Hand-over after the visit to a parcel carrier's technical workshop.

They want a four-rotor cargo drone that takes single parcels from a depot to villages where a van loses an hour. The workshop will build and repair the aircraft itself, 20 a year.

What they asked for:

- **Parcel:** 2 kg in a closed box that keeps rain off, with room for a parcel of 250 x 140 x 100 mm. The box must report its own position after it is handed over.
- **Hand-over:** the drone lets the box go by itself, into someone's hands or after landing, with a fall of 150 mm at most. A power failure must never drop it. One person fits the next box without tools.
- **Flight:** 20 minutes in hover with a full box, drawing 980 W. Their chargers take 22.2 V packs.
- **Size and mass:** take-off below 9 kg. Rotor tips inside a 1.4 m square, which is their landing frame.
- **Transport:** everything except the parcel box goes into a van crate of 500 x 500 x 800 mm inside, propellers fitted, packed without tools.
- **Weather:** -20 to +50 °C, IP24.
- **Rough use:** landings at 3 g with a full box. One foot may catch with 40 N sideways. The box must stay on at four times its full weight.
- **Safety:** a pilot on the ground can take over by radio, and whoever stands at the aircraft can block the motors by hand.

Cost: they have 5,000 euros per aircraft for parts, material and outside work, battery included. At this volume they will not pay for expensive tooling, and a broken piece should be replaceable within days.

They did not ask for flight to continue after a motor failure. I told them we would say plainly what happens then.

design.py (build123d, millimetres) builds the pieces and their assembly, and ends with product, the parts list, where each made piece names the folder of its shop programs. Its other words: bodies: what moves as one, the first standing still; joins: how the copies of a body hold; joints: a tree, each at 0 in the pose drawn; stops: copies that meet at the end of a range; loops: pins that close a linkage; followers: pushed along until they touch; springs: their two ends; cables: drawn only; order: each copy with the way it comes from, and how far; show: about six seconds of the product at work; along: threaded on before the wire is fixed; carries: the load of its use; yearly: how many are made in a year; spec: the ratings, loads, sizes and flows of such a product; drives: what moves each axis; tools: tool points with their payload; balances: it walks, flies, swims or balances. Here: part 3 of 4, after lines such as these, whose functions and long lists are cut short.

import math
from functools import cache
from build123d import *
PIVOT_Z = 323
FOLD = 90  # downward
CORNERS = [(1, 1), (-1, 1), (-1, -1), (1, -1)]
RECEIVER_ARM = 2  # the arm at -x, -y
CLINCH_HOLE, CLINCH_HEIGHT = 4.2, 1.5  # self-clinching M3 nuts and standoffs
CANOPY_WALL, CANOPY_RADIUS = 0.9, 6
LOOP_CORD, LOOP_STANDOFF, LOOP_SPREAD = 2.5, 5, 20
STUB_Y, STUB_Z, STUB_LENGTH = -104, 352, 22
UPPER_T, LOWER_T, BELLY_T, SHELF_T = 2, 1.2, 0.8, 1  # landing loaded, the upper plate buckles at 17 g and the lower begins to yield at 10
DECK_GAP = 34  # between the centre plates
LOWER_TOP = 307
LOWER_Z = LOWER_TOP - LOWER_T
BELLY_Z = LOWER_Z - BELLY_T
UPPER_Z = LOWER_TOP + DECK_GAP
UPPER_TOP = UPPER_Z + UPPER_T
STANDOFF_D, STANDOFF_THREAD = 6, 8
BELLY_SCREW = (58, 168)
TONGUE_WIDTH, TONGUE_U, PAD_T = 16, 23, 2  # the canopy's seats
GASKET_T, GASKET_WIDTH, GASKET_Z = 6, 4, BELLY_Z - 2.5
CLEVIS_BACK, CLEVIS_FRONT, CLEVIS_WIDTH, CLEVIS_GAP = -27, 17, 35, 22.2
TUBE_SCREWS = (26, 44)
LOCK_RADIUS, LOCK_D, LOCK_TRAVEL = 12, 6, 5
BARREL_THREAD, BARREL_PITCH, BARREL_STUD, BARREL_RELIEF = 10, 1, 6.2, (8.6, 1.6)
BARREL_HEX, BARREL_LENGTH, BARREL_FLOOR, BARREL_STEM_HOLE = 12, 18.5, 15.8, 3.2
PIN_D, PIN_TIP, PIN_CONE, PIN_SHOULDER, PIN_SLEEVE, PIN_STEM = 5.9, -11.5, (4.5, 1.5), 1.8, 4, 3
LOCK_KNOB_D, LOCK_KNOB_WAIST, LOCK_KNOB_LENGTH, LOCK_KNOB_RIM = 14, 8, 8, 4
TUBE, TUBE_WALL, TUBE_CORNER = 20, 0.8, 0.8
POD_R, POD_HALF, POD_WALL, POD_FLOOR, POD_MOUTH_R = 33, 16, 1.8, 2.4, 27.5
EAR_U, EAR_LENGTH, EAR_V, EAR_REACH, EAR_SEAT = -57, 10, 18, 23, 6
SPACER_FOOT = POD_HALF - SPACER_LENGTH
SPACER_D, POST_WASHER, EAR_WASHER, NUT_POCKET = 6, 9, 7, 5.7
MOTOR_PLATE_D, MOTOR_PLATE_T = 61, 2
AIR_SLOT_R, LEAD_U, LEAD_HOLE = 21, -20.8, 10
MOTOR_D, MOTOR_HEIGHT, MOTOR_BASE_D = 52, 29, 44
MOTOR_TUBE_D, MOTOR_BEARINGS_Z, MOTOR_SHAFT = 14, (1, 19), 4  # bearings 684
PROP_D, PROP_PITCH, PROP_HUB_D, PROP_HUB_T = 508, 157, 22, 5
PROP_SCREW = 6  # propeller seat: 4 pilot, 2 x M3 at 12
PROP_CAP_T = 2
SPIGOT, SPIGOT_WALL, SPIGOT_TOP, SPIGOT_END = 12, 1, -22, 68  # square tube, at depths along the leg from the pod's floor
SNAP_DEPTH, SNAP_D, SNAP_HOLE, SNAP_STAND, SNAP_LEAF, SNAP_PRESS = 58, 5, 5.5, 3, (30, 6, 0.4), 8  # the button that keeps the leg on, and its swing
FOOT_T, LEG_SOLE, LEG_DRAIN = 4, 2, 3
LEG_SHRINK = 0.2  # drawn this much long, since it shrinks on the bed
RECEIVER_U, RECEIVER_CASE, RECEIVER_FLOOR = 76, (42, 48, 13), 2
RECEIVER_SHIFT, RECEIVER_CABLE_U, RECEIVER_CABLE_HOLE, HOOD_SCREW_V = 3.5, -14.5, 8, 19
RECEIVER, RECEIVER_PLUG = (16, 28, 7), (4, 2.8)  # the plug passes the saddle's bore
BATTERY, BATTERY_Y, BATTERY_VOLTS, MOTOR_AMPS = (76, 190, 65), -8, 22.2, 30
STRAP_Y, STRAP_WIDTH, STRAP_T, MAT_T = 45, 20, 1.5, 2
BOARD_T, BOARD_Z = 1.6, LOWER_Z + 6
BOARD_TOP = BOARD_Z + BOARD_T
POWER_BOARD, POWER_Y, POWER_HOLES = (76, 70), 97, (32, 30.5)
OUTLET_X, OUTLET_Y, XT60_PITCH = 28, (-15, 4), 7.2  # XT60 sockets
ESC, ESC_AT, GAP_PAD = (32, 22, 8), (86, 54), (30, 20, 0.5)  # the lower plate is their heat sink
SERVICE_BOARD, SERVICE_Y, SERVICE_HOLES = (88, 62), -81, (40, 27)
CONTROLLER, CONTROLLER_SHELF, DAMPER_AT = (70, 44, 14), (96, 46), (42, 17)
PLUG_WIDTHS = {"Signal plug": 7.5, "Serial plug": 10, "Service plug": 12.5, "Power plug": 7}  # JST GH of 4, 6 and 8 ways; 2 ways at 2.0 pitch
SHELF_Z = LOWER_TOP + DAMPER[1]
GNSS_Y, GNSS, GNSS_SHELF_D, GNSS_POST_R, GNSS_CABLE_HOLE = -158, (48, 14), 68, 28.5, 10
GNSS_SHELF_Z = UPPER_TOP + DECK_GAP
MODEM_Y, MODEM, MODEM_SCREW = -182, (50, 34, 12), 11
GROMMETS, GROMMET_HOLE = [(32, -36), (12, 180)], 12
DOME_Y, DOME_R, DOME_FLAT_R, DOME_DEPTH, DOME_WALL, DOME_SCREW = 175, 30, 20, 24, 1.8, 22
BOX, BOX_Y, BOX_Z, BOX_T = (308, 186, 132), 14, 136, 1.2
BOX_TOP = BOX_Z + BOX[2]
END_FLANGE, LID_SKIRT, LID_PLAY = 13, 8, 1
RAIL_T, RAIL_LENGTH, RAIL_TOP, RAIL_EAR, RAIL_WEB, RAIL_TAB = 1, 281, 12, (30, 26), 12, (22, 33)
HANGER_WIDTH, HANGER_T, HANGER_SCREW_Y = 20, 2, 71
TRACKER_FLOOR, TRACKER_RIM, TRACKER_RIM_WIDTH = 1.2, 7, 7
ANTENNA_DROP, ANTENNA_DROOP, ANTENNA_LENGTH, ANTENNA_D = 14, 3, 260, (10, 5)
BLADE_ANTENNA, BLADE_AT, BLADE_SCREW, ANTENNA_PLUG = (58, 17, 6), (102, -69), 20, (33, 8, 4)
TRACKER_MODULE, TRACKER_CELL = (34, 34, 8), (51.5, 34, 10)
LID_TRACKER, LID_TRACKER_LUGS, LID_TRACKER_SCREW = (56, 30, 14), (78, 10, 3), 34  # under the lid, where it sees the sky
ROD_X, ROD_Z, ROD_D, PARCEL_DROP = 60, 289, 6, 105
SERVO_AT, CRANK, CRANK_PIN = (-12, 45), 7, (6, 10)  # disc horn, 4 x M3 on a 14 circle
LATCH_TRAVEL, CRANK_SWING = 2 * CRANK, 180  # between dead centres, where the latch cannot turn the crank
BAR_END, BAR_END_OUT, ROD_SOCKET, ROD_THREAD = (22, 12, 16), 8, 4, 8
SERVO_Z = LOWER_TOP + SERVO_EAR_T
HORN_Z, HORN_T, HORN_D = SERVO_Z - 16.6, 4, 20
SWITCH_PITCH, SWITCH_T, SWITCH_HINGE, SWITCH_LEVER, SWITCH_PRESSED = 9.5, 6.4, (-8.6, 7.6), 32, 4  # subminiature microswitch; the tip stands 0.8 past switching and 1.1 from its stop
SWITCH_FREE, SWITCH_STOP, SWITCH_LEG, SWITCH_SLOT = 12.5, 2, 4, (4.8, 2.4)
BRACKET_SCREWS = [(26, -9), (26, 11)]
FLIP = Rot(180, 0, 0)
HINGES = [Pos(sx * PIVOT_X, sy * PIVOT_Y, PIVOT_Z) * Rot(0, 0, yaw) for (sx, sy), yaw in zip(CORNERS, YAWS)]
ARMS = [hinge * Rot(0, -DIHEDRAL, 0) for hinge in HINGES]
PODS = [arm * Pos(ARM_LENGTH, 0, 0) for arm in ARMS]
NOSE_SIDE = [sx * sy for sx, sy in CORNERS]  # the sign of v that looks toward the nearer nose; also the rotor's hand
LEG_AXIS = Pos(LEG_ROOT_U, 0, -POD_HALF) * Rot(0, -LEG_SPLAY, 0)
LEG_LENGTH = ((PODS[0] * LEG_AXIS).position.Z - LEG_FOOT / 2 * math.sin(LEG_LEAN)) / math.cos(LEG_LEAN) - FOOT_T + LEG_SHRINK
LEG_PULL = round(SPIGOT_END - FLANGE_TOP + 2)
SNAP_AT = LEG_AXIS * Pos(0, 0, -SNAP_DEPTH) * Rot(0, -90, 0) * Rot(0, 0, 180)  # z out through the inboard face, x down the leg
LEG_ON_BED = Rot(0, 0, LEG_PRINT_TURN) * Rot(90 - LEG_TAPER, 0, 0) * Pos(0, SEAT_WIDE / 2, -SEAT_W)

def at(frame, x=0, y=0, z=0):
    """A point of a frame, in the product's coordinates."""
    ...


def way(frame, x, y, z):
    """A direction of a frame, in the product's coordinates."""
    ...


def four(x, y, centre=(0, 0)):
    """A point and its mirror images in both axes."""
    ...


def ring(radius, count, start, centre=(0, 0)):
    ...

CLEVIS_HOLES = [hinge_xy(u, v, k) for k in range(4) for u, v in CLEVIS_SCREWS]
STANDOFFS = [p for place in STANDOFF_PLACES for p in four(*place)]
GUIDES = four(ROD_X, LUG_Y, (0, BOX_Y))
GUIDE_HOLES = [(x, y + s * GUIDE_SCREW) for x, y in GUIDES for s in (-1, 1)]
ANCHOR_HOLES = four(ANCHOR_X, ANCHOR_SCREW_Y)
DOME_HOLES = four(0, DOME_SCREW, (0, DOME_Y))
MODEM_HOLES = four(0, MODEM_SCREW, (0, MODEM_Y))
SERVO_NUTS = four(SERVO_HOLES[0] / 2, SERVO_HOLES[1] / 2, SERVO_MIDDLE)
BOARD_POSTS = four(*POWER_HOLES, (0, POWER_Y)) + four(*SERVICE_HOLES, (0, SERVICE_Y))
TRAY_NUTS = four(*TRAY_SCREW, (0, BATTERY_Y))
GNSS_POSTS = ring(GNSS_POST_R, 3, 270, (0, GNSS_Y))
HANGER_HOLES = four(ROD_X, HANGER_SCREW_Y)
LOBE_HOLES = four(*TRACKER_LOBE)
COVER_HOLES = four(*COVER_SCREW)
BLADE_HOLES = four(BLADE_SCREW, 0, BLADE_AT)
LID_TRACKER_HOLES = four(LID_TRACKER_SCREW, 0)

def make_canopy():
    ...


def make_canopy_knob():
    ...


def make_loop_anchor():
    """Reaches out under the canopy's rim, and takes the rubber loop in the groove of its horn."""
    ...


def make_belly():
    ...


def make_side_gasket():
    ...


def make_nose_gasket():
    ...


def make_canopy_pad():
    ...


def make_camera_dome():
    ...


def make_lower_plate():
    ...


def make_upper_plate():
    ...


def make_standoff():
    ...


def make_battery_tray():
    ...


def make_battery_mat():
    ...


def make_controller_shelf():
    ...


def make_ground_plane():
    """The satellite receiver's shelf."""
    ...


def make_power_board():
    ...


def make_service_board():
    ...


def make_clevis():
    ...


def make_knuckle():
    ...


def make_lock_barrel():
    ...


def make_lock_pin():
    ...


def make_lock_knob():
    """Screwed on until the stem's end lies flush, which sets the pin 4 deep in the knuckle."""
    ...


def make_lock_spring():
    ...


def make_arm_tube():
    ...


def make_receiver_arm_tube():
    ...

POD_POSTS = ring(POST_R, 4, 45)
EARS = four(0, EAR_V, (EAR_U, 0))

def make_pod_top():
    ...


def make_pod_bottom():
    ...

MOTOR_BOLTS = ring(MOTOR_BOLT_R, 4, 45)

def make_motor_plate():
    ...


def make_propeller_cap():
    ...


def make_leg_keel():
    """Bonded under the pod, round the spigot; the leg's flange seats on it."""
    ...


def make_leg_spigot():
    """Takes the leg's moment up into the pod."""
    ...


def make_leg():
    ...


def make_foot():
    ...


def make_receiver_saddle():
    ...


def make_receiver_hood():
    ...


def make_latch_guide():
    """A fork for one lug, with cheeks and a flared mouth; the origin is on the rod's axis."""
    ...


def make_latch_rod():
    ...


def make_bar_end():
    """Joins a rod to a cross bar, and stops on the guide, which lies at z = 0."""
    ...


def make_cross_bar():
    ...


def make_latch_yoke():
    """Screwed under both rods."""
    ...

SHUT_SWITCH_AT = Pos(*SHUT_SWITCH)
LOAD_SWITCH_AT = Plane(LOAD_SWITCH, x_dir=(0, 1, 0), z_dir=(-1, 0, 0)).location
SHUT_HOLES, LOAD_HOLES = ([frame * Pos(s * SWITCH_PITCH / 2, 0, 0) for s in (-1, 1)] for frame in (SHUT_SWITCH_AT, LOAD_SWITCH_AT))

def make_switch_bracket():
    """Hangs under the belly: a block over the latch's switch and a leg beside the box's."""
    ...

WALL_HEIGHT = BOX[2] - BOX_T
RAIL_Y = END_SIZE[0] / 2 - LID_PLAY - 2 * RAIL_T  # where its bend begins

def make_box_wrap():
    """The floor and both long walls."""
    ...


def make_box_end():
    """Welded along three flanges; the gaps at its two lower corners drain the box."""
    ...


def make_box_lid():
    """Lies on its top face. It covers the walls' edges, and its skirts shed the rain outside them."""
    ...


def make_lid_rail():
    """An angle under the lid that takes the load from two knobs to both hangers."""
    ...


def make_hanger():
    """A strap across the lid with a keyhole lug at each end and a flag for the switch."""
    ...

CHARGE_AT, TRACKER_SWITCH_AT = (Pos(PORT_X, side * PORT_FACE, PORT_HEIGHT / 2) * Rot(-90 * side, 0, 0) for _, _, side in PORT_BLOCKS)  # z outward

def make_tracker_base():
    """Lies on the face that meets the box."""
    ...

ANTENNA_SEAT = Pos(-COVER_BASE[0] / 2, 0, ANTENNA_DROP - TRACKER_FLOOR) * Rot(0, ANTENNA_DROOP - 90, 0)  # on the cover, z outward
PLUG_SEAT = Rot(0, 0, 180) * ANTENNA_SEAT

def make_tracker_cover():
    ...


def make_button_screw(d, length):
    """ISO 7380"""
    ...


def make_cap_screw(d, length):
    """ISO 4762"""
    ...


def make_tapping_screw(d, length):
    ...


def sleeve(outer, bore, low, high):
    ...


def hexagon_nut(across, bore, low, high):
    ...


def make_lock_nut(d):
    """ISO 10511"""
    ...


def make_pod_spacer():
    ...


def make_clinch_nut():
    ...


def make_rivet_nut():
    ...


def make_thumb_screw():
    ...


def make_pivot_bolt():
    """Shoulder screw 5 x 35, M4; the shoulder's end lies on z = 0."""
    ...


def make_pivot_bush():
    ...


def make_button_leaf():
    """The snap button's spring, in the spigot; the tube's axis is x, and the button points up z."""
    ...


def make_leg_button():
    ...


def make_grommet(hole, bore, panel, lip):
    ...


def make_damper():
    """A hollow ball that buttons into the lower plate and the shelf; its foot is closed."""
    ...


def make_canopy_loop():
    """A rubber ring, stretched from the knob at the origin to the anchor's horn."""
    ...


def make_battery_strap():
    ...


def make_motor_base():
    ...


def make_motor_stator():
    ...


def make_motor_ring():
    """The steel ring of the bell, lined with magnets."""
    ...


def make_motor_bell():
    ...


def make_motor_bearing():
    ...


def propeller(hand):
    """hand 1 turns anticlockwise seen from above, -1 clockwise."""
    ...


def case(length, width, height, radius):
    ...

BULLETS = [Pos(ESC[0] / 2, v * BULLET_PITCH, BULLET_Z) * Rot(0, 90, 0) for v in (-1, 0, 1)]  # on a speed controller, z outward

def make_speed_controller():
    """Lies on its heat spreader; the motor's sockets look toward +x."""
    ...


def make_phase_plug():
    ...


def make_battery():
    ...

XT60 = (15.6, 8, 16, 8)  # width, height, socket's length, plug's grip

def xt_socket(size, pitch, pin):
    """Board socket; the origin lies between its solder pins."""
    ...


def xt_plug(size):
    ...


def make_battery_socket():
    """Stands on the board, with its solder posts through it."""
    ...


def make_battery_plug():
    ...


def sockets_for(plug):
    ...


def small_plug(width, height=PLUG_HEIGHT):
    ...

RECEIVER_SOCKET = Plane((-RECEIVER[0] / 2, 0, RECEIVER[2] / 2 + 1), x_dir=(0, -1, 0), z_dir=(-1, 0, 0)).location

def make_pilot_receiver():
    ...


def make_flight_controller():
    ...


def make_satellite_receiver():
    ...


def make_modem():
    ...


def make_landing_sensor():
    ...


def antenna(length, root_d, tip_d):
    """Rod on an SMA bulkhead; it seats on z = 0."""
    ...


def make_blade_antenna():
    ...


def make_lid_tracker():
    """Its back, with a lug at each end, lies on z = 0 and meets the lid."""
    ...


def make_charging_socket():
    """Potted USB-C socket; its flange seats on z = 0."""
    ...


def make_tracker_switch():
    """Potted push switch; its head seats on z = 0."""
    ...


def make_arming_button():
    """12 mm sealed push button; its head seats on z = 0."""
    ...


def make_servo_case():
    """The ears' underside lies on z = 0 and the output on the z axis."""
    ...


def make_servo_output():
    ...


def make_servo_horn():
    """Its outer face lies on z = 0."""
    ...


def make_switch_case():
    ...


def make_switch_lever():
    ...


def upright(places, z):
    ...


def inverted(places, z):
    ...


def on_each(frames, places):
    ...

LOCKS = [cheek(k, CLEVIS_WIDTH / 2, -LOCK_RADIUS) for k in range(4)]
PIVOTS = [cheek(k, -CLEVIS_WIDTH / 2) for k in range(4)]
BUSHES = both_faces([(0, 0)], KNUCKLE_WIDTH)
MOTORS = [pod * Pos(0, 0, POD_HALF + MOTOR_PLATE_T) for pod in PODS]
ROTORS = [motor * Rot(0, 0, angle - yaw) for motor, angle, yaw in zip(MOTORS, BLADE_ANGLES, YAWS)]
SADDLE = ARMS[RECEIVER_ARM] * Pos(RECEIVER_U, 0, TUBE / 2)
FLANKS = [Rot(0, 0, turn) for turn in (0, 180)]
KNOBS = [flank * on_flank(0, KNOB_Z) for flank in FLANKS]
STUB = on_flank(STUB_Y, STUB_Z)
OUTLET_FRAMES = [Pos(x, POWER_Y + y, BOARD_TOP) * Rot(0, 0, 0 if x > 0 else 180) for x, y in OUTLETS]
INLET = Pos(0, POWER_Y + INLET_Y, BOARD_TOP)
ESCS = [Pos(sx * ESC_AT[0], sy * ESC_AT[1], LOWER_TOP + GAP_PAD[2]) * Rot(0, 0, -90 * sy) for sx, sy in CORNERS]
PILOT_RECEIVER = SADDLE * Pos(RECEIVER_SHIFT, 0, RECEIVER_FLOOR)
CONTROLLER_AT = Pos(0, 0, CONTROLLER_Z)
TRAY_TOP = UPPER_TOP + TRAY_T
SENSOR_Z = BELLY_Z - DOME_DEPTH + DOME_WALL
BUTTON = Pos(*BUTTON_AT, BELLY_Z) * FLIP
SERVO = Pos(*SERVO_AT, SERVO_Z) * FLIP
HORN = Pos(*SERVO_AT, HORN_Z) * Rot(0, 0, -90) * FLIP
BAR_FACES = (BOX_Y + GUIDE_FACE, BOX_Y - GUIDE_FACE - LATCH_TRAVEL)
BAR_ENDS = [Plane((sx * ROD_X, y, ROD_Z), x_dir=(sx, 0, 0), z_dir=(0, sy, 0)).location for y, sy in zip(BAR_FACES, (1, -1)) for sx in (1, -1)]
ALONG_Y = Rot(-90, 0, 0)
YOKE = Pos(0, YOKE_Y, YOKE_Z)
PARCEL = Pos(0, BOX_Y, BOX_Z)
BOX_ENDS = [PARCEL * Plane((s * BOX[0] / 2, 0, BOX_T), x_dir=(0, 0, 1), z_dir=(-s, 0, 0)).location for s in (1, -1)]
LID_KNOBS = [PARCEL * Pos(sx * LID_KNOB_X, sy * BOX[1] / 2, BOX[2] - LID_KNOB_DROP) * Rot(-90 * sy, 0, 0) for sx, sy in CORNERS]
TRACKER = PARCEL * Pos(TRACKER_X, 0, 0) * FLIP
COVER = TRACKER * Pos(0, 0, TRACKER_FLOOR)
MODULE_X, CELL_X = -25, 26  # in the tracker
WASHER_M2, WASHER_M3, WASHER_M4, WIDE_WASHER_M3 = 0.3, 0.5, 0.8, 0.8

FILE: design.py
if __name__ == "__main__":
    clinch_nut, insert_m3, washer_m3, washer_m4 = make_clinch_nut(), sleeve(4, 3, -6, 0), sleeve(7, 3.2, 0, WASHER_M3), sleeve(9, 4.3, 0, WASHER_M4)
    m3x5, m3x6, m3x8, lock_nut = make_button_screw(3, 5), make_button_screw(3, 6), make_button_screw(3, 8), make_lock_nut(4)
    tapping, sma_nut = make_tapping_screw(2.9, 9.5), hexagon_nut(8, 6.35, -2, 0)

    def placed(piece, frames):
        return [frame * piece for frame in frames]

    assembly = Compound(children=[
        Pos(0, 0, LOWER_Z) * make_lower_plate(),  # Lower plate-1
        Pos(0, 0, UPPER_Z) * make_upper_plate(),  # Upper plate-1
        Pos(0, 0, BELLY_Z) * make_belly(),  # Belly-1
        *placed(clinch_nut, upright(four(*BELLY_SCREW), LOWER_TOP)),  # Belly nut
        *placed(m3x5, inverted(four(*BELLY_SCREW), BELLY_Z)),  # Belly screw
        *placed(make_standoff(), upright(STANDOFFS, LOWER_TOP) + upright(GNSS_POSTS, UPPER_TOP)),  # Standoff
        *placed(m3x8, inverted(STANDOFFS, BELLY_Z) + upright(STANDOFFS, UPPER_TOP) + inverted(GNSS_POSTS, UPPER_Z) + upright(GNSS_POSTS, GNSS_SHELF_Z + SHELF_T)),  # Standoff screw
        *placed(make_grommet(GROMMET_HOLE, 8, LOWER_T + BELLY_T, 2), upright(GROMMETS, LOWER_TOP)),  # Grommet

        make_canopy(),  # Canopy-1
        *placed(make_canopy_knob(), KNOBS),  # Canopy knob
        *placed(washer_m3, on_each(KNOBS, [Pos(0, 0, -CANOPY_WALL) * FLIP])),  # Knob washer
        *placed(m3x8, on_each(KNOBS, [Pos(0, 0, -CANOPY_WALL - WASHER_M3) * FLIP])),  # Knob screw
        *placed(make_canopy_loop(), on_each(KNOBS, [Pos(0, 0, LOOP_STANDOFF)])),  # Canopy loop
        *placed(make_loop_anchor(), FLANKS),  # Loop anchor
        *placed(tapping, upright(ANCHOR_HOLES, LOWER_TOP)),  # Anchor screw
        *placed(make_side_gasket(), on_each(FLANKS, [Pos(0, 0, GASKET_Z)])),  # Side gasket
        *placed(make_nose_gasket(), on_each(FLANKS, [Pos(0, 0, GASKET_Z)])),  # Nose gasket
        *placed(make_canopy_pad(), on_each(HINGES, [Pos((CLEVIS_FRONT + TONGUE_U - 1) / 2, 0, UPPER_TOP - PIVOT_Z)])),  # Canopy pad
        STUB * antenna(STUB_LENGTH, 8, 6),  # Stub antenna-1
        STUB * Pos(0, 0, -CANOPY_WALL) * sma_nut,  # Stub antenna nut-1

        *placed(make_clevis(), HINGES),  # Clevis
        *placed(m3x8, inverted(CLEVIS_HOLES, LOWER_Z) + upright(CLEVIS_HOLES, UPPER_TOP)),  # Clevis screw
        *placed(make_pivot_bolt(), PIVOTS),  # Pivot bolt
        *placed(washer_m4, on_each(PIVOTS, [FLIP])),  # Pivot washer
        *placed(lock_nut, on_each(PIVOTS, [FLIP * Pos(0, 0, WASHER_M4)])),  # Pivot nut
        *placed(make_lock_barrel(), LOCKS),  # Lock barrel
        *placed(make_lock_pin(), LOCKS),  # Lock pin
        *placed(make_lock_spring(), on_each(LOCKS, [Pos(0, 0, PIN_SHOULDER)])),  # Lock spring
        *placed(make_lock_knob(), on_each(LOCKS, [Pos(0, 0, BARREL_LENGTH)])),  # Lock knob

        *placed(make_knuckle(), ARMS),  # Knuckle
        *placed(make_pivot_bush(), on_each(ARMS, BUSHES)),  # Pivot bush
        *placed(make_arm_tube(), [arm for k, arm in enumerate(ARMS) if k != RECEIVER_ARM]),  # Arm tube
        ARMS[RECEIVER_ARM] * make_receiver_arm_tube(),  # Receiver arm tube-1
        *placed(m3x5, on_each(ARMS, inverted([(u, 0) for u in TUBE_SCREWS], -TUBE / 2))),  # Tube screw
        *placed(make_pod_top(), PODS),  # Pod top
        *placed(make_pod_bottom(), PODS),  # Pod bottom
        *placed(make_lock_nut(3), on_each(PODS, upright(EARS, EAR_SEAT))),  # Collar nut
        *placed(washer_m3, on_each(PODS, inverted(EARS, -EAR_SEAT))),  # Collar washer
        *placed(make_cap_screw(3, 18), on_each(PODS, inverted(EARS, -EAR_SEAT - WASHER_M3))),  # Collar screw
        *placed(make_pod_spacer(), on_each(PODS, upright(POD_POSTS, SPACER_FOOT))),  # Pod spacer
        *placed(sleeve(POST_WASHER, 3.2, 0, WIDE_WASHER_M3), on_each(PODS, inverted(POD_POSTS, SPACER_FOOT))),  # Pod washer
        *placed(make_button_screw(3, 35), on_each(PODS, inverted(POD_POSTS, SPACER_FOOT - WIDE_WASHER_M3))),  # Pod screw
        *placed(make_motor_plate(), on_each(PODS, [Pos(0, 0, POD_HALF)])),  # Motor plate
        *placed(clinch_nut, on_each(MOTORS, upright(POD_POSTS, 0))),  # Motor plate nut
        *placed(make_grommet(LEAD_HOLE, 7, MOTOR_PLATE_T, 1.5), on_each(MOTORS, [Pos(LEAD_U, 0, 0)])),  # Lead grommet
        *placed(m3x6, on_each(PODS, inverted(MOTOR_BOLTS, POD_HALF))),  # Motor screw
        *placed(make_motor_base(), MOTORS),  # Motor base
        *placed(make_motor_stator(), MOTORS),  # Motor stator
        *placed(make_motor_bearing(), on_each(MOTORS, [Pos(0, 0, z) for z in MOTOR_BEARINGS_Z])),  # Motor bearing
        *placed(make_motor_ring(), ROTORS),  # Motor magnet ring
        *placed(make_motor_bell(), ROTORS),  # Motor bell
        *placed(propeller(1), on_each(ROTORS[0::2], [Pos(0, 0, MOTOR_HEIGHT)])),  # Propeller CCW
        *placed(propeller(-1), on_each(ROTORS[1::2], [Pos(0, 0, MOTOR_HEIGHT)])),  # Propeller CW
        *placed(make_propeller_cap(), on_each(ROTORS, [Pos(0, 0, MOTOR_HEIGHT + PROP_HUB_T)])),  # Propeller cap
        *placed(make_cap_screw(3, 12), on_each(ROTORS, upright(four(PROP_SCREW, 0), MOTOR_HEIGHT + PROP_HUB_T + PROP_CAP_T))),  # Propeller screw
        *placed(make_leg(), on_each(PODS, [LEG_ON_BED.inverse()])),  # Leg
        *placed(make_foot(), on_each(PODS, [LEG_AXIS * Pos(0, 0, LEG_SHRINK - LEG_LENGTH - FOOT_T)])),  # Foot
        *placed(make_leg_keel(), PODS),  # Leg keel
        *placed(make_leg_spigot(), on_each(PODS, [LEG_AXIS])),  # Leg spigot
        *placed(make_button_leaf(), on_each(PODS, [SNAP_AT])),  # Button leaf
        *placed(make_leg_button(), on_each(PODS, [SNAP_AT])),  # Leg button

        SADDLE * make_receiver_saddle(),  # Receiver saddle-1
        SADDLE * Pos(0, 0, RECEIVER_FLOOR) * make_receiver_hood(),  # Receiver hood-1
        PILOT_RECEIVER * make_pilot_receiver(),  # Pilot receiver-1
        PILOT_RECEIVER * RECEIVER_SOCKET * small_plug(*RECEIVER_PLUG),  # Receiver plug-1
        *placed(make_tapping_screw(2.2, 9.5), on_each([SADDLE], inverted(four(0, HOOD_SCREW_V), 0))),  # Hood screw

        *placed(sleeve(CLINCH_HOLE, 3, 0, BOARD_Z - LOWER_Z), upright(BOARD_POSTS, LOWER_Z)),  # Board post
        *placed(m3x6, upright(BOARD_POSTS, BOARD_TOP)),  # Board screw
        Pos(0, POWER_Y, BOARD_Z) * make_power_board(),  # Power board-1
        *placed(xt_socket(XT60, XT60_PITCH, 2.6), OUTLET_FRAMES),  # Arm socket
        *placed(xt_plug(XT60), OUTLET_FRAMES),  # Arm plug
        INLET * make_battery_socket(),  # Battery socket-1
        INLET * make_battery_plug(),  # Battery plug-1
        *placed(case(*GAP_PAD, 1), on_each(ESCS, [Pos(0, 0, -GAP_PAD[2])])),  # Thermal pad
        *placed(make_speed_controller(), ESCS),  # Speed controller
        *placed(make_phase_plug(), on_each(ESCS, BULLETS)),  # Phase plug
        Pos(0, SERVICE_Y, BOARD_Z) * make_service_board(),  # Service board-1
        *placed(make_damper(), upright(four(*DAMPER_AT), LOWER_TOP)),  # Damper
        Pos(0, 0, SHELF_Z) * make_controller_shelf(),  # Controller shelf-1
        CONTROLLER_AT * make_flight_controller(),  # Flight controller-1
        *placed(small_plug(PLUG_WIDTHS["Signal plug"]), on_each([CONTROLLER_AT], sockets_for("Signal plug"))),  # Signal plug
        *placed(small_plug(PLUG_WIDTHS["Serial plug"]), on_each([CONTROLLER_AT], sockets_for("Serial plug"))),  # Serial plug
        *placed(small_plug(PLUG_WIDTHS["Service plug"]), on_each([CONTROLLER_AT], sockets_for("Service plug"))),  # Service plug
        *placed(small_plug(PLUG_WIDTHS["Power plug"]), on_each([CONTROLLER_AT], sockets_for("Power plug"))),  # Power plug
        Pos(0, GNSS_Y, GNSS_SHELF_Z) * make_ground_plane(),  # Ground plane-1
        Pos(0, GNSS_Y, GNSS_SHELF_Z + SHELF_T) * make_satellite_receiver(),  # Satellite receiver-1
        Pos(0, MODEM_Y, LOWER_TOP) * make_modem(),  # Telemetry modem-1
        *placed(m3x6, inverted(MODEM_HOLES, BELLY_Z)),  # Modem screw
        BUTTON * make_arming_button(),  # Arming button-1
        BUTTON * hexagon_nut(14, 12, BELLY_Z - LOWER_TOP - 3, BELLY_Z - LOWER_TOP),  # Arming button nut-1
        Pos(0, DOME_Y, BELLY_Z) * make_camera_dome(),  # Camera dome-1
        Pos(0, DOME_Y, SENSOR_Z) * make_landing_sensor(),  # Landing sensor-1
        *placed(tapping, upright(DOME_HOLES, LOWER_TOP)),  # Dome screw
        Pos(0, BATTERY_Y, UPPER_TOP) * make_battery_tray(),  # Battery tray-1
        *placed(clinch_nut, inverted(TRAY_NUTS, UPPER_Z)),  # Tray nut
        *placed(m3x6, upright(TRAY_NUTS, TRAY_TOP)),  # Tray screw
        Pos(0, BATTERY_Y, TRAY_TOP) * make_battery_mat(),  # Battery mat-1
        Pos(0, BATTERY_Y, TRAY_TOP + MAT_T) * make_battery(),  # Battery-1
        *placed(make_battery_strap(), upright(four(0, STRAP_Y, (0, BATTERY_Y)), UPPER_TOP)),  # Battery strap

        SERVO * make_servo_case(),  # Servo case-1
        SERVO * Rot(0, 0, 90) * make_servo_output(),  # Servo output-1
        *placed(clinch_nut, inverted(SERVO_NUTS, LOWER_Z)),  # Servo nut
        *placed(washer_m3, upright(SERVO_NUTS, SERVO_Z)),  # Servo washer
        *placed(m3x6, upright(SERVO_NUTS, SERVO_Z + WASHER_M3)),  # Servo screw
        HORN * make_servo_horn(),  # Servo horn-1
        HORN * m3x6,  # Horn screw-1
        HORN * Pos(CRANK, 0, 0) * sleeve(CRANK_PIN[0], 3.2, 0, CRANK_PIN[1]),  # Crank pin-1
        HORN * Pos(CRANK, 0, CRANK_PIN[1]) * make_cap_screw(3, 14),  # Crank screw-1
        *placed(make_latch_guide(), upright(GUIDES, ROD_Z)),  # Latch guide
        *placed(insert_m3, upright(GUIDE_HOLES, BELLY_Z)),  # Guide insert
        *placed(m3x8, upright(GUIDE_HOLES, LOWER_TOP)),  # Guide screw
        *placed(make_latch_rod(), on_each(upright(four(ROD_X, 0, (0, BOX_Y)), ROD_Z), [ALONG_Y])),  # Latch rod
        YOKE * make_latch_yoke(),  # Latch yoke-1
        *placed(m3x8, on_each([YOKE], inverted(four(ROD_X, 0), 0))),  # Yoke screw
        *placed(make_bar_end(), BAR_ENDS),  # Bar end
        *placed(make_cross_bar(), [Pos(0, y + s * BAR_END[1] / 2, ROD_Z) for y, s in zip(BAR_FACES, (1, -1))]),  # Cross bar
        *placed(make_button_screw(3, 14), on_each(BAR_ENDS, [Pos(0, 0, BAR_END[1])])),  # Bar screw
        make_switch_bracket(),  # Switch bracket-1
        *placed(tapping, upright(BRACKET_SCREWS, LOWER_TOP)),  # Bracket screw
        *placed(make_switch_case(), [SHUT_SWITCH_AT, LOAD_SWITCH_AT]),  # Switch case
        *placed(make_switch_lever(), [SHUT_SWITCH_AT, LOAD_SWITCH_AT]),  # Switch lever
        *placed(make_tapping_screw(2.2, 13), on_each(SHUT_HOLES, [FLIP])),  # Switch screw
        *placed(make_cap_screw(2, 14), on_each(LOAD_HOLES, [FLIP])),  # Switch bolt
        *placed(sleeve(5, 2.2, 0, WASHER_M2), on_each(LOAD_HOLES, [Pos(0, 0, SWITCH_T + SWITCH_LEG)])),  # Switch washer
        *placed(hexagon_nut(4, 2, 0, 1.6), on_each(LOAD_HOLES, [Pos(0, 0, SWITCH_T + SWITCH_LEG + WASHER_M2)])),  # Switch nut

        PARCEL * make_box_wrap(),  # Box wrap-1
        *placed(make_box_end(), BOX_ENDS),  # Box end
        PARCEL * Pos(0, 0, BOX[2]) * FLIP * make_box_lid(),  # Box lid-1

        *placed(make_lid_rail(), [PARCEL * flank * Pos(0, RAIL_Y, WALL_HEIGHT) * Rot(0, 180, 0) for flank in FLANKS]),  # Lid rail
        *placed(make_rivet_nut(), on_each(LID_KNOBS, [Pos(0, 0, -BOX_T - LID_PLAY)])),  # Lid nut
        *placed(make_thumb_screw(), LID_KNOBS),  # Lid knob
        *placed(make_hanger(), [PARCEL * flank * Pos(ROD_X, 0, BOX[2]) for flank in FLANKS]),  # Hanger
        *placed(clinch_nut, on_each([PARCEL], upright(HANGER_HOLES, BOX[2] + HANGER_T))),  # Hanger nut
        *placed(m3x6, on_each([PARCEL], inverted(HANGER_HOLES, WALL_HEIGHT - RAIL_T))),  # Hanger screw
        PARCEL * Pos(0, 0, WALL_HEIGHT) * FLIP * make_lid_tracker(),  # Lid tracker-1
        *placed(washer_m3, on_each([PARCEL], upright(LID_TRACKER_HOLES, BOX[2]))),  # Lid tracker washer
        *placed(make_button_screw(3, 10), on_each([PARCEL], upright(LID_TRACKER_HOLES, BOX[2] + WASHER_M3))),  # Lid tracker screw
        *placed(make_lock_nut(3), on_each([PARCEL], inverted(LID_TRACKER_HOLES, WALL_HEIGHT - LID_TRACKER_LUGS[2]))),  # Lid tracker nut
        TRACKER * make_tracker_base(),  # Tracker base-1
        COVER * make_tracker_cover(),  # Tracker cover-1
        *placed(make_button_screw(4, 10), on_each([TRACKER], upright(LOBE_HOLES, TRACKER_FLOOR))),  # Tracker screw
        *placed(washer_m4, on_each([TRACKER], inverted(LOBE_HOLES, -BOX_T))),  # Tracker washer
        *placed(lock_nut, on_each([TRACKER], inverted(LOBE_HOLES, -BOX_T - WASHER_M4))),  # Tracker nut
        *placed(insert_m3, on_each([COVER], inverted(COVER_HOLES, 0))),  # Cover insert
        *placed(washer_m3, on_each([TRACKER], inverted(COVER_HOLES, -BOX_T))),  # Cover washer
        *placed(m3x8, on_each([TRACKER], inverted(COVER_HOLES, -BOX_T - WASHER_M3))),  # Cover screw
        COVER * Pos(MODULE_X, 0, 0) * case(*TRACKER_MODULE, 2),  # Tracker module-1
        COVER * Pos(CELL_X, 0, 0) * case(*TRACKER_CELL, 3),  # Tracker cell-1
        TRACKER * CHARGE_AT * make_charging_socket(),  # Charging socket-1
        TRACKER * TRACKER_SWITCH_AT * make_tracker_switch(),  # Tracker switch-1
        COVER * ANTENNA_SEAT * antenna(ANTENNA_LENGTH, *ANTENNA_D),  # Rod antenna-1
        COVER * PLUG_SEAT * antenna(*ANTENNA_PLUG),  # Antenna plug-1
        *placed(sma_nut, on_each([COVER * ANTENNA_SEAT, COVER * PLUG_SEAT], [Pos(0, 0, -3)])),  # Tracker antenna nut
        PARCEL * Pos(*BLADE_AT) * FLIP * make_blade_antenna(),  # Blade antenna-1
        *placed(washer_m3, on_each([PARCEL], upright(BLADE_HOLES, BOX_T))),  # Blade washer
        *placed(m3x6, on_each([PARCEL], upright(BLADE_HOLES, BOX_T + WASHER_M3))),  # Blade screw
    ])


# ---------------------------------------------------------------- product: pieces

ORANGE, BLACK, WHITE = "#e08c14 plastic", "black plastic", "white plastic"
ALUMINIUM, ANODISED = "aluminium 6061-T6", "#1e1e21 anodised aluminium"
MOTOR = "brushless outrunner motor 4612, 24 slots, 28 poles, N42SH, 320 KV, 25 V 30 A 700 W, shaft 4, leads 600 long"
SERVO_UNIT = "hobby servo standard 60 g, digital, waterproof, 270 deg, 2 N m"
SWITCH = "lever microswitch 19.8 x 10.2 x 6.4, long lever 32, changeover, 3 A, sealed IP67, solder tags"
BUTTON_UNIT = "panel push button 12 mm, momentary, flush, sealed IP65, 2 A"
SNAP_UNIT = "snap button 5 mm, single, on a spring clip for 12 mm square tube"
STUB_UNIT, ROD_UNIT = "stub antenna 2.4 GHz on an SMA bulkhead", "rod antenna 433 MHz, 260 long, on an SMA bulkhead"


def made(folder, material, finish, **more):
    return {"folder": folder, "material": material, "finish": finish, **more}


def unit(name, material, finish, grams, **more):
    return {"bought": name, "material": material, "finish": finish, "grams": grams, **more}


def thread(d, pitch, start, end, male=False):
    return {"male": male, "d": d, "pitch": pitch, "from": start, "to": end}


def m3_holes(places, start, end):
    return [thread(3, 0.5, (x, y, start), (x, y, end)) for x, y in places]


def standard(name, *uses, finish="stainless steel"):
    return {use: {"bought": name, "finish": finish} for use in uses}


SMA_MALE, SMA_FEMALE = [thread(6.35, 0.706, (0, 0, 0), (0, 0, -9), True)], [thread(6.35, 0.706, (0, 0, 0), (0, 0, -2))]

PIECES = {
    "Lower plate": made("lower_plate", ALUMINIUM, ANODISED),
    "Upper plate": made("upper_plate", ALUMINIUM, ANODISED),
    "Belly": made("belly", "ASA", ORANGE),
    "Standoff": made("standoff", ALUMINIUM, "red anodised aluminium",
                     threads=m3_holes([(0, 0)], 0, STANDOFF_THREAD) + m3_holes([(0, 0)], DECK_GAP, DECK_GAP - STANDOFF_THREAD)),
    "Canopy": made("canopy", "ASA", ORANGE),
    "Canopy knob": made("canopy_knob", "acetal (POM)", BLACK),
    "Loop anchor": made("loop_anchor", "ASA", BLACK),
    "Side gasket": made("side_gasket", "foam", "black foam"),
    "Nose gasket": made("nose_gasket", "foam", "black foam"),
    "Canopy pad": made("canopy_pad", "rubber EPDM", "black rubber"),
    "Clevis": made("clevis", ALUMINIUM, ANODISED,
                   threads=[thread(BARREL_THREAD, BARREL_PITCH, (-LOCK_RADIUS, s * CLEVIS_WIDTH / 2, 0), (-LOCK_RADIUS, s * CLEVIS_GAP / 2, 0)) for s in (1, -1)]),
    "Lock barrel": made("lock_barrel", "aluminium 7075-T6", "dark grey anodised aluminium", threads=[thread(BARREL_THREAD, BARREL_PITCH, (0, 0, -BARREL_STUD), (0, 0, -BARREL_RELIEF[1]), True)]),
    "Lock pin": made("lock_pin", "stainless steel 303", "stainless steel",
                     threads=[thread(3, 0.5, (0, 0, BARREL_LENGTH + LOCK_KNOB_LENGTH), (0, 0, BARREL_LENGTH), True)]),
    "Lock spring": made("lock_spring", "stainless steel 304", "stainless steel"),
    "Lock knob": made("lock_knob", ALUMINIUM, "red anodised aluminium", threads=m3_holes([(0, 0)], 0, LOCK_KNOB_LENGTH)),
    "Knuckle": made("knuckle", ALUMINIUM, ANODISED),
    "Arm tube": made("arm_tube", "aluminium 6063-T6", "#e08c14 paint"),
    "Receiver arm tube": made("receiver_arm_tube", "aluminium 6063-T6", "#e08c14 paint"),
    "Pod top": made("pod_top", "ASA", ORANGE),
    "Pod bottom": made("pod_bottom", "ASA", ORANGE),
    "Motor plate": made("motor_plate", ALUMINIUM, ANODISED),
    "Propeller cap": made("propeller_cap", ALUMINIUM, ANODISED),
    "Leg keel": made("leg_keel", "ASA", ORANGE),
    "Leg spigot": made("leg_spigot", "aluminium 6063-T6", "grey anodised aluminium"),
    "Leg": made("leg", "ASA", ORANGE),
    "Foot": made("foot", "rubber EPDM", "#3a1c10 rubber"),
    "Receiver saddle": made("receiver_saddle", "ASA", BLACK),
    "Receiver hood": made("receiver_hood", "ASA", BLACK),
    "Power board": made("power_board", "FR4", "green"),
    "Service board": made("service_board", "FR4", "green"),
    "Controller shelf": made("controller_shelf", ALUMINIUM, ANODISED),
    "Ground plane": made("ground_plane", ALUMINIUM, ANODISED),
    "Camera dome": made("camera_dome", "ASA", "dark grey plastic"),
    "Battery tray": made("battery_tray", "aluminium 5052-H32", ANODISED),
    "Battery mat": made("battery_mat", "foam", "black foam"),
    "Latch guide": made("latch_guide", "ASA", BLACK),
    "Latch rod": made("latch_rod", "aluminium 7075-T6", "dark grey anodised aluminium"),
    "Latch yoke": made("latch_yoke", ALUMINIUM, ANODISED),
    "Bar end": made("bar_end", "ASA", BLACK),
    "Cross bar": made("cross_bar", "aluminium 6063-T6", "#8a2a1a anodised aluminium"),
    "Switch bracket": made("switch_bracket", "ASA", BLACK),
    "Box wrap": made("box_wrap", "PP", WHITE),  # impact copolymer
    "Box end": made("box_end", "PP", WHITE),  # impact copolymer
    "Box lid": made("box_lid", "PP", WHITE),  # impact copolymer
    "Lid rail": made("lid_rail", "aluminium 5052-H32", ANODISED),
    "Hanger": made("hanger", "aluminium 5052-H32", ANODISED),
    "Tracker base": made("tracker_base", "ASA", BLACK),
    "Tracker cover": made("tracker_cover", "ASA", "dark grey plastic"),

    "Motor base": unit(MOTOR, "aluminium 7075", ANODISED, 19, threads=m3_holes(MOTOR_BOLTS, 0, 4.5)),
    "Motor stator": unit(MOTOR, "copper on silicon steel", "copper", 92),
    "Motor bearing": unit(MOTOR, "stainless steel 440C", "stainless steel", 1),
    "Motor magnet ring": unit(MOTOR, "coated steel with neodymium magnets", "#2c2c31 paint", 35),
    "Motor bell": unit(MOTOR, "aluminium on a steel shaft", ANODISED, 22, threads=m3_holes(four(PROP_SCREW, 0), MOTOR_HEIGHT, MOTOR_HEIGHT - 5.6)),
    "Propeller CCW": unit("carbon propeller 20 x 6.2, anticlockwise", "carbon-epoxy", "#26262b plastic", 38),
    "Propeller CW": unit("carbon propeller 20 x 6.2, clockwise", "carbon-epoxy", "#26262b plastic", 38),
    "Speed controller": unit("brushless speed controller 6S 25 V 40 A, with over-current trip and 3.5 mm sockets, potted, IP67", "circuit board", "blue plastic", 20),
    "Phase plug": unit("bullet plug 3.5 mm, 40 A, in a shrink sleeve", "gilt brass", BLACK, 0.7),
    "Thermal pad": unit("double-sided adhesive thermal pad 30 x 20 x 0.5, 1 W/m K", "filled acrylic", "grey plastic", 0.5),
    "Battery": unit("lithium polymer battery 6S 22.2 V 16 Ah 15C, with 150 A fuse, protection monitor and thermistor", "lithium polymer", "#30343c plastic", 1950),
    "Battery strap": unit("hook and loop strap 20 x 350", "nylon webbing", "black fabric", 6, flexible=True),
    "Battery socket": unit("QS8 socket, 8 mm contacts with solder posts, 150 A", "nylon and gilt brass", BLACK, 19),
    "Battery plug": unit("QS8-S anti-spark plug, 8 mm contacts, 150 A", "nylon and gilt brass", BLACK, 21),
    "Arm socket": unit("XT60 board socket, right angle, 60 A", "nylon and gilt brass", "yellow plastic", 3.5),
    "Arm plug": unit("XT60 plug, 60 A", "nylon and gilt brass", "yellow plastic", 3.5),
    "Flight controller": unit("flight controller 5 V 2.5 W, with gyroscopes, accelerometers and barometer", "circuit board in a case", "dark grey plastic", 40),
    "Signal plug": unit("JST GH plug, 4 ways, keyed, with latch", "nylon", WHITE, 0.1),
    "Serial plug": unit("JST GH plug, 6 ways, keyed, with latch", "nylon", WHITE, 0.15),
    "Service plug": unit("JST GH plug, 8 ways, keyed, with latch", "nylon", WHITE, 0.2),
    "Power plug": unit("plug, 2 ways at 2.0 pitch, 3 A, keyed, with latch", "nylon", WHITE, 0.15),
    "Receiver plug": unit("plug, 3 ways at 1.0 pitch, keyed, with latch", "nylon", WHITE, 0.05),
    "Damper": unit("hollow damping ball 11 x 12 for 6 mm holes, soft silicone, 0.35 N/mm", "silicone", "blue rubber", 0.7),
    "Satellite receiver": unit("GNSS receiver with compass, 5 V 0.5 W", "circuit board in a case", WHITE, 32),
    "Telemetry modem": unit("telemetry modem 2.4 GHz, point to multipoint, 5 V 2 W", "circuit board in an aluminium case", "aluminium", 24, threads=m3_holes(four(0, MODEM_SCREW), 0, 6)),
    "Pilot receiver": unit("radio control receiver 5 V 0.3 W", "circuit board in a case", "blue plastic", 6),
    "Landing sensor": unit("landing camera with laser rangefinder, 5 V 1 W", "circuit board in a case", "black plastic", 22),
    "Arming button": unit(BUTTON_UNIT, "stainless steel 304", "#5a1a14 paint", 5.8, threads=[thread(12, 0.75, (0, 0, 0), (0, 0, -12), True)]),
    "Arming button nut": unit("panel nut M12x0.75", "nickel brass", "nickel", 1.1, threads=[thread(12, 0.75, (0, 0, -3), (0, 0, -6))]),
    "Stub antenna": unit(STUB_UNIT, "brass in a rubber sheath", BLACK, 5, threads=SMA_MALE),
    "Stub antenna nut": unit("SMA bulkhead nut 1/4-36", "brass", "brass", 0.4, threads=SMA_FEMALE),
    "Rod antenna": unit(ROD_UNIT, "brass in a rubber sheath", BLACK, 22, threads=SMA_MALE),
    "Antenna plug": unit("SMA bulkhead coupling with crimp sleeve", "nickel brass", "nickel", 6, threads=SMA_MALE),
    "Blade antenna": unit("blade antenna for mobile networks, 58 x 17", "circuit board in a case", BLACK, 6, threads=m3_holes(four(BLADE_SCREW, 0), 0, BLADE_ANTENNA[2] - 1)),
    "Tracker antenna nut": unit("SMA bulkhead nut 1/4-36", "brass", "brass", 0.4, threads=SMA_FEMALE),
    "Tracker module": unit("parcel tracker radio module, 433 MHz and mobile, 3.7 V 0.4 W, with charger and an input for its on-off button", "circuit board", "green plastic", 10),
    "Tracker cell": unit("lithium polymer pouch cell 103450, 3.7 V, 1800 mAh, with protection board and thermistor", "foil pouch, lithium polymer", "silver foil", 35),
    "Charging socket": unit("USB-C charging socket 5 V 1 A, potted, IP67, with lead and plug", "stainless steel in nylon", BLACK, 2),
    "Tracker switch": unit("push switch 7 mm, momentary, potted, IP67, with lead and plug", "nylon", "#8a2a1a plastic", 1.5),
    "Lid tracker": unit("self-contained satellite and mobile tracker 56 x 30 x 14, with screw lugs and its own rechargeable cell, IP67", "circuit board in a case", BLACK, 30),
    "Servo case": unit(SERVO_UNIT, "pa6, glass-filled", BLACK, 58.8),
    "Servo output": unit(SERVO_UNIT, "brass", "brass", 1.2, threads=m3_holes([(0, 0)], 15.4, 9.9)),
    "Servo horn": unit("aluminium disc servo horn 20, 25 teeth", "aluminium", "red anodised aluminium", 2.9, threads=m3_holes(ring(CRANK, 4, 0), 0, -HORN_T)),
    "Crank pin": unit("brass spacer sleeve M3 x 10, outside 6", "brass", "brass", 1.7),
    "Pod spacer": unit("aluminium round spacer M3 x 30, plain, outside 6", "aluminium", "aluminium", 1.64),
    "Pod washer": unit("large washer ISO7093 M3, 9 x 0.8, stainless", "stainless steel 304", "stainless steel", 0.35),
    "Button leaf": unit(SNAP_UNIT, "stainless spring steel 301", "stainless steel", 1.1, flexible=True),
    "Leg button": unit(SNAP_UNIT, "stainless steel 304", "stainless steel", 0.6),
    "Switch case": unit(SWITCH, "pbt", BLACK, 1.6),
    "Switch lever": unit(SWITCH, "stainless steel 301", "stainless steel", 0.15),
    "Pivot bolt": unit("shoulder screw 5 x 35, M4, stainless", "stainless steel 304", "stainless steel", 8, threads=[thread(4, 0.7, (0, 0, 0), (0, 0, -8), True)]),
    "Pivot bush": unit("flanged plain bush 5 x 7 x 5, flange 11, plastic", "filled pa6 with solid lubricant", "dark grey plastic", 0.22),
    "Canopy loop": unit("rubber ring 36 x 2.5, EPDM", "rubber EPDM", "black rubber", 0.9, flexible=True),
    "Grommet": unit("rubber grommet for a 12 mm hole, 12 x 8, 2 mm panel", "rubber", "black rubber", 1, flexible=True),
    "Lead grommet": unit("silicone grommet for a 10 mm hole, bore 7, 2 mm panel", "silicone", "black rubber", 0.5, flexible=True),
    "Lid nut": unit("blind rivet nut M4, flat head, sheet 0.5-3, aluminium", "aluminium", "aluminium", 0.5, threads=[thread(4, 0.7, (0, 0, -5.5), (0, 0, -10))]),
    "Lid knob": unit("knurled thumb screw M4 x 12, with collar, plastic head 16 x 9.5", "pa6 on stainless steel", BLACK, 2.5, threads=[thread(4, 0.7, (0, 0, 0), (0, 0, -12), True)]),

    # Screws in metal threads, the lock's barrel and its knob go in with medium threadlocker; those in or against ASA with a plastic-safe grade.
    # The servo's screws clamp its plastic ears, and are tightened to 0.18 N m.
    **standard("ISO7380 M3x5", "Belly screw", "Tube screw"),
    **standard("ISO7380 M3x6", "Motor screw", "Board screw", "Modem screw", "Tray screw", "Servo screw", "Horn screw", "Hanger screw", "Blade screw"),
    **standard("ISO7380 M3x8", "Standoff screw", "Clevis screw", "Knob screw", "Guide screw", "Cover screw", "Yoke screw"),
    **standard("ISO7380 M3x10", "Lid tracker screw"),
    **standard("ISO7380 M3x14", "Bar screw"),
    **standard("ISO7380 M3x35", "Pod screw"),
    **standard("ISO7380 M4x10", "Tracker screw"),
    **standard("ISO4762 M2x14", "Switch bolt"),
    **standard("ISO4762 M3x12", "Propeller screw"),
    **standard("ISO4762 M3x14", "Crank screw"),
    **standard("ISO4762 M3x18", "Collar screw"),
    **standard("TAPPING 2.9x9.5", "Anchor screw", "Dome screw", "Bracket screw"),
    **standard("TAPPING 2.2x9.5", "Hood screw"),
    **standard("TAPPING 2.2x13", "Switch screw"),
    **standard("ISO10511 M3", "Collar nut", "Lid tracker nut"),
    **standard("ISO10511 M4", "Pivot nut", "Tracker nut"),
    **standard("ISO4032 M2", "Switch nut"),
    **standard("ISO7089 M2", "Switch washer"),
    **standard("ISO7089 M3", "Knob washer", "Collar washer", "Servo washer", "Cover washer", "Blade washer", "Lid tracker washer"),
    **standard("ISO7089 M4", "Pivot washer", "Tracker washer"),
    **standard("CLINCH M3", "Belly nut", "Motor plate nut", "Tray nut", "Servo nut", "Hanger nut"),
    **standard("STANDOFF M3x6", "Board post"),
    **standard("INSERT M3x6", "Guide insert", "Cover insert", finish="brass"),
}


# ---------------------------------------------------------------- product: bodies, joins and joints

def copies(name, count, group=0):
    """The names of one group of count copies."""
    return [f"{name}-{group * count + i + 1}" for i in range(count)]


def joined(name, count, other, how, group=0):
    return [[copy, other, how] for copy in copies(name, count, group)]


TUBES = ["Arm tube-1", "Arm tube-2", "Receiver arm tube-1", "Arm tube-3"]
PROPELLERS = ["Propeller CCW-1", "Propeller CW-1", "Propeller CCW-2", "Propeller CW-2"]
ARM_COUNTS = {"Knuckle": 1, "Pivot bush": 2, "Tube screw": 2, "Pod top": 1, "Pod bottom": 1, "Collar nut": 2, "Collar washer": 2, "Collar screw": 2,
              "Pod spacer": 4, "Pod washer": 4, "Pod screw": 4, "Motor plate": 1, "Motor plate nut": 4, "Lead grommet": 1, "Motor screw": 4,
              "Motor base": 1, "Motor stator": 1, "Motor bearing": 2, "Leg keel": 1, "Leg spigot": 1, "Button leaf": 1}
RECEIVER_COUNTS = {"Receiver saddle": 1, "Receiver hood": 1, "Pilot receiver": 1, "Receiver plug": 1, "Hood screw": 2}
ROTOR_COUNTS = {"Motor bell": 1, "Motor magnet ring": 1, "Propeller cap": 1, "Propeller screw": 2}
LATCH_COUNTS = {"Latch yoke": 1, "Latch rod": 2, "Yoke screw": 2, "Bar end": 4, "Cross bar": 2, "Bar screw": 4}
PARCEL_COUNTS = {"Box wrap": 1, "Box end": 2, "Box lid": 1, "Lid rail": 2, "Lid nut": 4, "Lid knob": 4, "Hanger": 2, "Hanger nut": 4, "Hanger screw": 4,
                 "Tracker base": 1, "Tracker cover": 1, "Tracker screw": 4, "Tracker washer": 4, "Tracker nut": 4, "Cover insert": 4, "Cover washer": 4,
                 "Cover screw": 4, "Tracker module": 1, "Tracker cell": 1, "Rod antenna": 1, "Antenna plug": 1, "Tracker antenna nut": 2,
                 "Charging socket": 1, "Tracker switch": 1, "Blade antenna": 1, "Blade washer": 2, "Blade screw": 2,
                 "Lid tracker": 1, "Lid tracker washer": 2, "Lid tracker screw": 2, "Lid tracker nut": 2}


def all_of(counts, group=0):
    return [copy for name, count in counts.items() for copy in copies(name, count, group)]


CONTROLLER_PLUGS = [pair for plug in PLUG_WIDTHS for pair in zip(copies(plug, len(sockets_for(plug))), sockets_for(plug))]
BODIES = {
    "frame": ["Lower plate-1"],
    "crank": ["Servo output-1", "Servo horn-1", "Horn screw-1", "Crank pin-1", "Crank screw-1"],
    "latch": all_of(LATCH_COUNTS),
    "parcel": all_of(PARCEL_COUNTS),
    "shut lever": ["Switch lever-1"],
    "load lever": ["Switch lever-2"],
}
JOINS = [
    *joined("Belly nut", 4, "Lower plate-1", "press"), *joined("Servo nut", 4, "Lower plate-1", "press"), *joined("Board post", 8, "Lower plate-1", "press"),
    *joined("Tray nut", 4, "Upper plate-1", "press"), *joined("Canopy pad", 4, "Upper plate-1", "glue"),
    *joined("Side gasket", 2, "Canopy-1", "glue"), *joined("Nose gasket", 2, "Canopy-1", "glue"), ["Battery mat-1", "Battery tray-1", "glue"],
    *[["Canopy-1", pad, "rests"] for pad in copies("Canopy pad", 4)],
    *joined("Arm socket", 4, "Power board-1", "solder"), ["Battery socket-1", "Power board-1", "solder"],
    *[[f"Arm plug-{n}", f"Arm socket-{n}", "press"] for n in range(1, 5)], ["Battery plug-1", "Battery socket-1", "press"],
    ["Flight controller-1", "Controller shelf-1", "glue"], *[[plug, "Flight controller-1", "press"] for plug, _ in CONTROLLER_PLUGS],
    ["Satellite receiver-1", "Ground plane-1", "glue"], ["Receiver plug-1", "Pilot receiver-1", "press"],
    ["Landing sensor-1", "Camera dome-1", "glue"], ["Pilot receiver-1", "Receiver saddle-1", "glue"], ["Receiver saddle-1", TUBES[RECEIVER_ARM], "glue"],
    *joined("Battery strap", 2, "Battery-1", "tie"), *joined("Battery strap", 2, "Battery tray-1", "tie"),
    *[join for g in range(4) for join in joined("Guide insert", 2, f"Latch guide-{g + 1}", "press", g)],
    *[join for g in range(2) for join in joined("Bar end", 2, f"Cross bar-{g + 1}", "glue", g)],
    *joined("Box end", 2, "Box wrap-1", "weld"), *joined("Lid nut", 2, "Lid rail-1", "crimp"), *joined("Lid nut", 2, "Lid rail-2", "crimp", 1),
    *joined("Cover insert", 4, "Tracker cover-1", "press"),
    *[[f"Hanger nut-{i + 1}", f"Hanger-{1 if x > 0 else 2}", "press"] for i, (x, _) in enumerate(HANGER_HOLES)],
    *[[copy, "Tracker base-1", "glue"] for copy in ("Tracker module-1", "Tracker cell-1", "Charging socket-1", "Tracker switch-1")],
]
JOINTS = [
    {"name": "latch servo", "type": "hinge", "on": "frame", "moves": "crank", "at": (*SERVO_AT, HORN_Z), "axis": (0, 0, 1), "range": [0, CRANK_SWING]},
    {"name": "latch", "type": "slide", "on": "frame", "moves": "latch", "at": (ROD_X, BOX_Y, ROD_Z), "axis": (0, 1, 0), "range": [0, LATCH_TRAVEL]},
    # once let go, from the landed aircraft with its rotors at rest, the box drops into the hands or 0.1 m to the ground
    {"name": "parcel", "type": "slide", "on": "frame", "moves": "parcel", "at": (0, BOX_Y, BOX_TOP), "axis": (0, 0, -1), "range": [0, PARCEL_DROP],
     "comes_out": True, "after": {"latch servo": CRANK_SWING}, "holds_by": "load"},
    *[{"name": name, "type": "hinge", "on": "frame", "moves": name, "at": at(frame, *SWITCH_HINGE, SWITCH_T / 2), "axis": way(frame, 0, 0, 1),
       "range": [SWITCH_STOP - SWITCH_PRESSED, SWITCH_FREE - SWITCH_PRESSED]}
      for name, frame in (("shut lever", SHUT_SWITCH_AT), ("load lever", LOAD_SWITCH_AT))],
]
STOPS = [{"joint": "latch", "at": 0, "between": ["Bar end-1", "Latch guide-1"]}, {"joint": "latch", "at": LATCH_TRAVEL, "between": ["Bar end-3", "Latch guide-4"]}]
SPRINGS, SNAP_ROOT = [], 7 - SNAP_LEAF[0]
DRIVES = [{"joint": "latch servo", "by": ["Servo case-1", "Servo output-1"], "rated": 0.67, "peak": 2, "speed": 375}]

for k in range(4):
    n = k + 1
    BODIES[f"arm {n}"] = [TUBES[k], *all_of(ARM_COUNTS, k), *(all_of(RECEIVER_COUNTS) if k == RECEIVER_ARM else [])]
    BODIES[f"rotor {n}"] = [PROPELLERS[k], *all_of(ROTOR_COUNTS, k)]
    BODIES[f"leg {n}"] = [f"Leg-{n}", f"Foot-{n}"]
    BODIES[f"leg button {n}"] = [f"Leg button-{n}"]
    BODIES[f"lock {n}"] = [f"Lock pin-{n}", f"Lock knob-{n}"]
    JOINS += [
        *joined("Pivot bush", 2, f"Knuckle-{n}", "press", k), [f"Knuckle-{n}", TUBES[k], "glue"],
        [f"Pod bottom-{n}", TUBES[k], "glue"], *joined("Motor plate nut", 4, f"Motor plate-{n}", "press", k),
        *joined("Pod spacer", 4, f"Pod bottom-{n}", "glue", k), *joined("Pod spacer", 4, f"Pod top-{n}", "glue", k),
        [f"Thermal pad-{n}", "Lower plate-1", "glue"], [f"Thermal pad-{n}", f"Speed controller-{n}", "glue"], *joined("Phase plug", 3, f"Speed controller-{n}", "press", k),
        [f"Leg keel-{n}", f"Pod bottom-{n}", "glue"], [f"Leg spigot-{n}", f"Pod bottom-{n}", "glue"], [f"Leg spigot-{n}", f"Leg keel-{n}", "glue"], [f"Foot-{n}", f"Leg-{n}", "glue"],
        [f"Button leaf-{n}", f"Leg spigot-{n}", "clamp"],
    ]
    JOINTS += [
        {"name": f"lock {n}", "type": "slide", "on": "frame", "moves": f"lock {n}", "at": at(LOCKS[k]), "axis": way(LOCKS[k], 0, 0, 1), "range": [0, LOCK_TRAVEL]},
        {"name": f"leg button {n}", "type": "hinge", "on": f"arm {n}", "moves": f"leg button {n}", "at": at(PODS[k] * SNAP_AT, SNAP_ROOT, 0, SPIGOT / 2),
         "axis": way(PODS[k] * SNAP_AT, 0, 1, 0), "range": [0, SNAP_PRESS], "flexes": f"Button leaf-{n}"},
        {"name": f"leg {n}", "type": "slide", "on": f"arm {n}", "moves": f"leg {n}", "at": at(PODS[k] * SNAP_AT), "axis": way(PODS[k] * LEG_AXIS, 0, 0, -1), "range": [0, LEG_PULL],
         "comes_out": True, "after": {f"leg button {n}": SNAP_PRESS}, "holds_by": [f"Leg button-{n}", f"Leg-{n}"], "lifted": True},
        # Packing takes no tool: canopy off, as for the battery, which bares the locks' knobs; then, on its back, legs pulled off and arms folded
        {"name": f"fold {n}", "type": "hinge", "on": "frame", "moves": f"arm {n}", "at": at(HINGES[k]), "axis": way(HINGES[k], 0, 1, 0), "range": [0, FOLD],
         "after": {f"lock {n}": LOCK_TRAVEL}, "holds_by": [f"Lock pin-{n}", f"Knuckle-{n}"], "lifted": True},
        {"name": f"rotor {n}", "type": "hinge", "on": f"arm {n}", "moves": f"rotor {n}", "at": at(MOTORS[k]), "axis": way(MOTORS[k], 0, 0, NOSE_SIDE[k])},
    ]
    STOPS += [{"joint": f"leg {n}", "at": 0, "between": [f"Leg-{n}", f"Leg keel-{n}"]}]
    STOPS += [{"joint": f"fold {n}", "at": angle, "between": [f"Knuckle-{n}", f"Clevis-{n}"]} for angle in (0, FOLD)]
    STOPS += [{"joint": f"lock {n}", "at": travel, "between": [f"{piece}-{n}", f"Lock barrel-{n}"]} for travel, piece in ((0, "Lock knob"), (LOCK_TRAVEL, "Lock pin"))]
    SPRINGS += [{"copy": f"Lock spring-{n}", "from": [f"lock {n}", at(LOCKS[k], z=PIN_SHOULDER)], "to": ["frame", at(LOCKS[k], z=BARREL_FLOOR)]}]
    DRIVES += [{"joint": f"rotor {n}", "by": [f"Motor base-{n}", f"Motor bell-{n}"], "rated": 0.5, "peak": 0.85, "speed": 5300 * 6}]  # 0.03 N m an ampere: 18 A steady, 30 A peak


# ---------------------------------------------------------------- product: order of assembly

ABOVE, BELOW = (0, 0, 1), (0, 0, -1)


def put(what, side=None, travel=30, **more):
    step = {"put": [what] if isinstance(what, str) else what, **more}
    return {**step, "from": side, "travel": travel} if side else step


def build(name, steps, side, travel=40, **more):
    """A group that is built aside, and then put on."""
    return [{"group": name, "steps": steps}, put(f"@{name}", side, travel, **more)]


def inward(direction):
    return tuple(-v for v in direction)


def pressed(k, depth):
    """How a leg's button moves when it is pressed in."""
    return tuple(round((depth + 0.2) * v, 3) for v in way(PODS[k] * SNAP_AT, 0, 0, -1))


def arm_steps(k):
    n, up, out, side = k + 1, way(ARMS[k], 0, 0, 1), way(ARMS[k], 1, 0, 0), way(LOCKS[k], 0, 0, 1)
    down, across = inward(up), way(ARMS[k], 0, 1, 0)
    motor = [f"Motor base-{n}", f"Motor stator-{n}", *copies("Motor bearing", 2, k), f"Motor bell-{n}", f"Motor magnet ring-{n}"]
    foot = way(PODS[k] * LEG_AXIS, 0, 0, -1)
    spigot = [put(f"Leg spigot-{n}"), put([f"Button leaf-{n}", f"Leg button-{n}"], path=[pressed(k, SPIGOT_WALL + SNAP_STAND), tuple(40 * v for v in foot)])]
    receiver = [put("Receiver saddle-1", up), put("Pilot receiver-1", up), put("Receiver plug-1", inward(out), 5), put("Receiver hood-1", up), put(copies("Hood screw", 2), down)]
    return [
        put(f"Knuckle-{n}"), put(f"Pivot bush-{2 * k + 1}", across), put(f"Pivot bush-{2 * k + 2}", inward(across)),
        put(TUBES[k], out, 50), put(copies("Tube screw", 2, k), down),
        *build(f"pod bottom {n}", [put(f"Pod bottom-{n}"), put(f"Leg keel-{n}", down), *build(f"spigot {n}", spigot, foot, 45)], down),
        put(f"Pod top-{n}", up), put(copies("Pod spacer", 4, k), up, 35),
        put(copies("Collar nut", 2, k), up), put(copies("Collar washer", 2, k), down), put(copies("Collar screw", 2, k), down),
        *build(f"motor {n}", [put(f"Motor plate-{n}"), put(copies("Motor plate nut", 4, k), up), put(f"Lead grommet-{n}", up), put(motor, up),
                              put(copies("Motor screw", 4, k), down)], up),  # its leads are fed down the tube, one plug after another
        put(copies("Pod washer", 4, k), down), put(copies("Pod screw", 4, k), down, 45),
        *(receiver if k == RECEIVER_ARM else []),
        put(f"Clevis-{n}", way(HINGES[k], -1, 0, 0), 45),
        put(f"Pivot bolt-{n}", side, 50), put(f"Pivot washer-{n}", inward(side)), put(f"Pivot nut-{n}", inward(side)),
        *build(f"plunger {n}", [put(f"Lock barrel-{n}"), put(f"Lock spring-{n}", inward(side)), put(f"Lock pin-{n}", inward(side), 40), put(f"Lock knob-{n}", side)], side),
    ]


def leg_steps(k):
    n, foot = k + 1, way(PODS[k] * LEG_AXIS, 0, 0, -1)
    return build(f"leg {n}", [put(f"Leg-{n}"), put(f"Foot-{n}", foot)], foot, LEG_PULL, aside={f"Leg button-{n}": pressed(k, SNAP_STAND)})


def propeller_steps(k):
    up = way(ARMS[k], 0, 0, 1)
    return [put(PROPELLERS[k], up), put(f"Propeller cap-{k + 1}", up), put(copies("Propeller screw", 2, k), up)]


def bar_steps(g, side):
    bar = [put(f"Cross bar-{g + 1}"), put(f"Bar end-{2 * g + 1}", (1, 0, 0)), put(f"Bar end-{2 * g + 2}", (-1, 0, 0))]
    return [*build(f"cross bar {g + 1}", bar, side), put(copies("Bar screw", 2, g), side)]


def guide_steps(g):
    return build(f"guide {g + 1}", [put(f"Latch guide-{g + 1}"), put(copies("Guide insert", 2, g), ABOVE)], (0, CORNERS[g][1], 0), 60)


def knob_steps(i):
    out = way(KNOBS[i], 0, 0, 1)
    return [put(f"Canopy knob-{i + 1}", out), put(f"Knob washer-{i + 1}", inward(out)), put(f"Knob screw-{i + 1}", inward(out))]
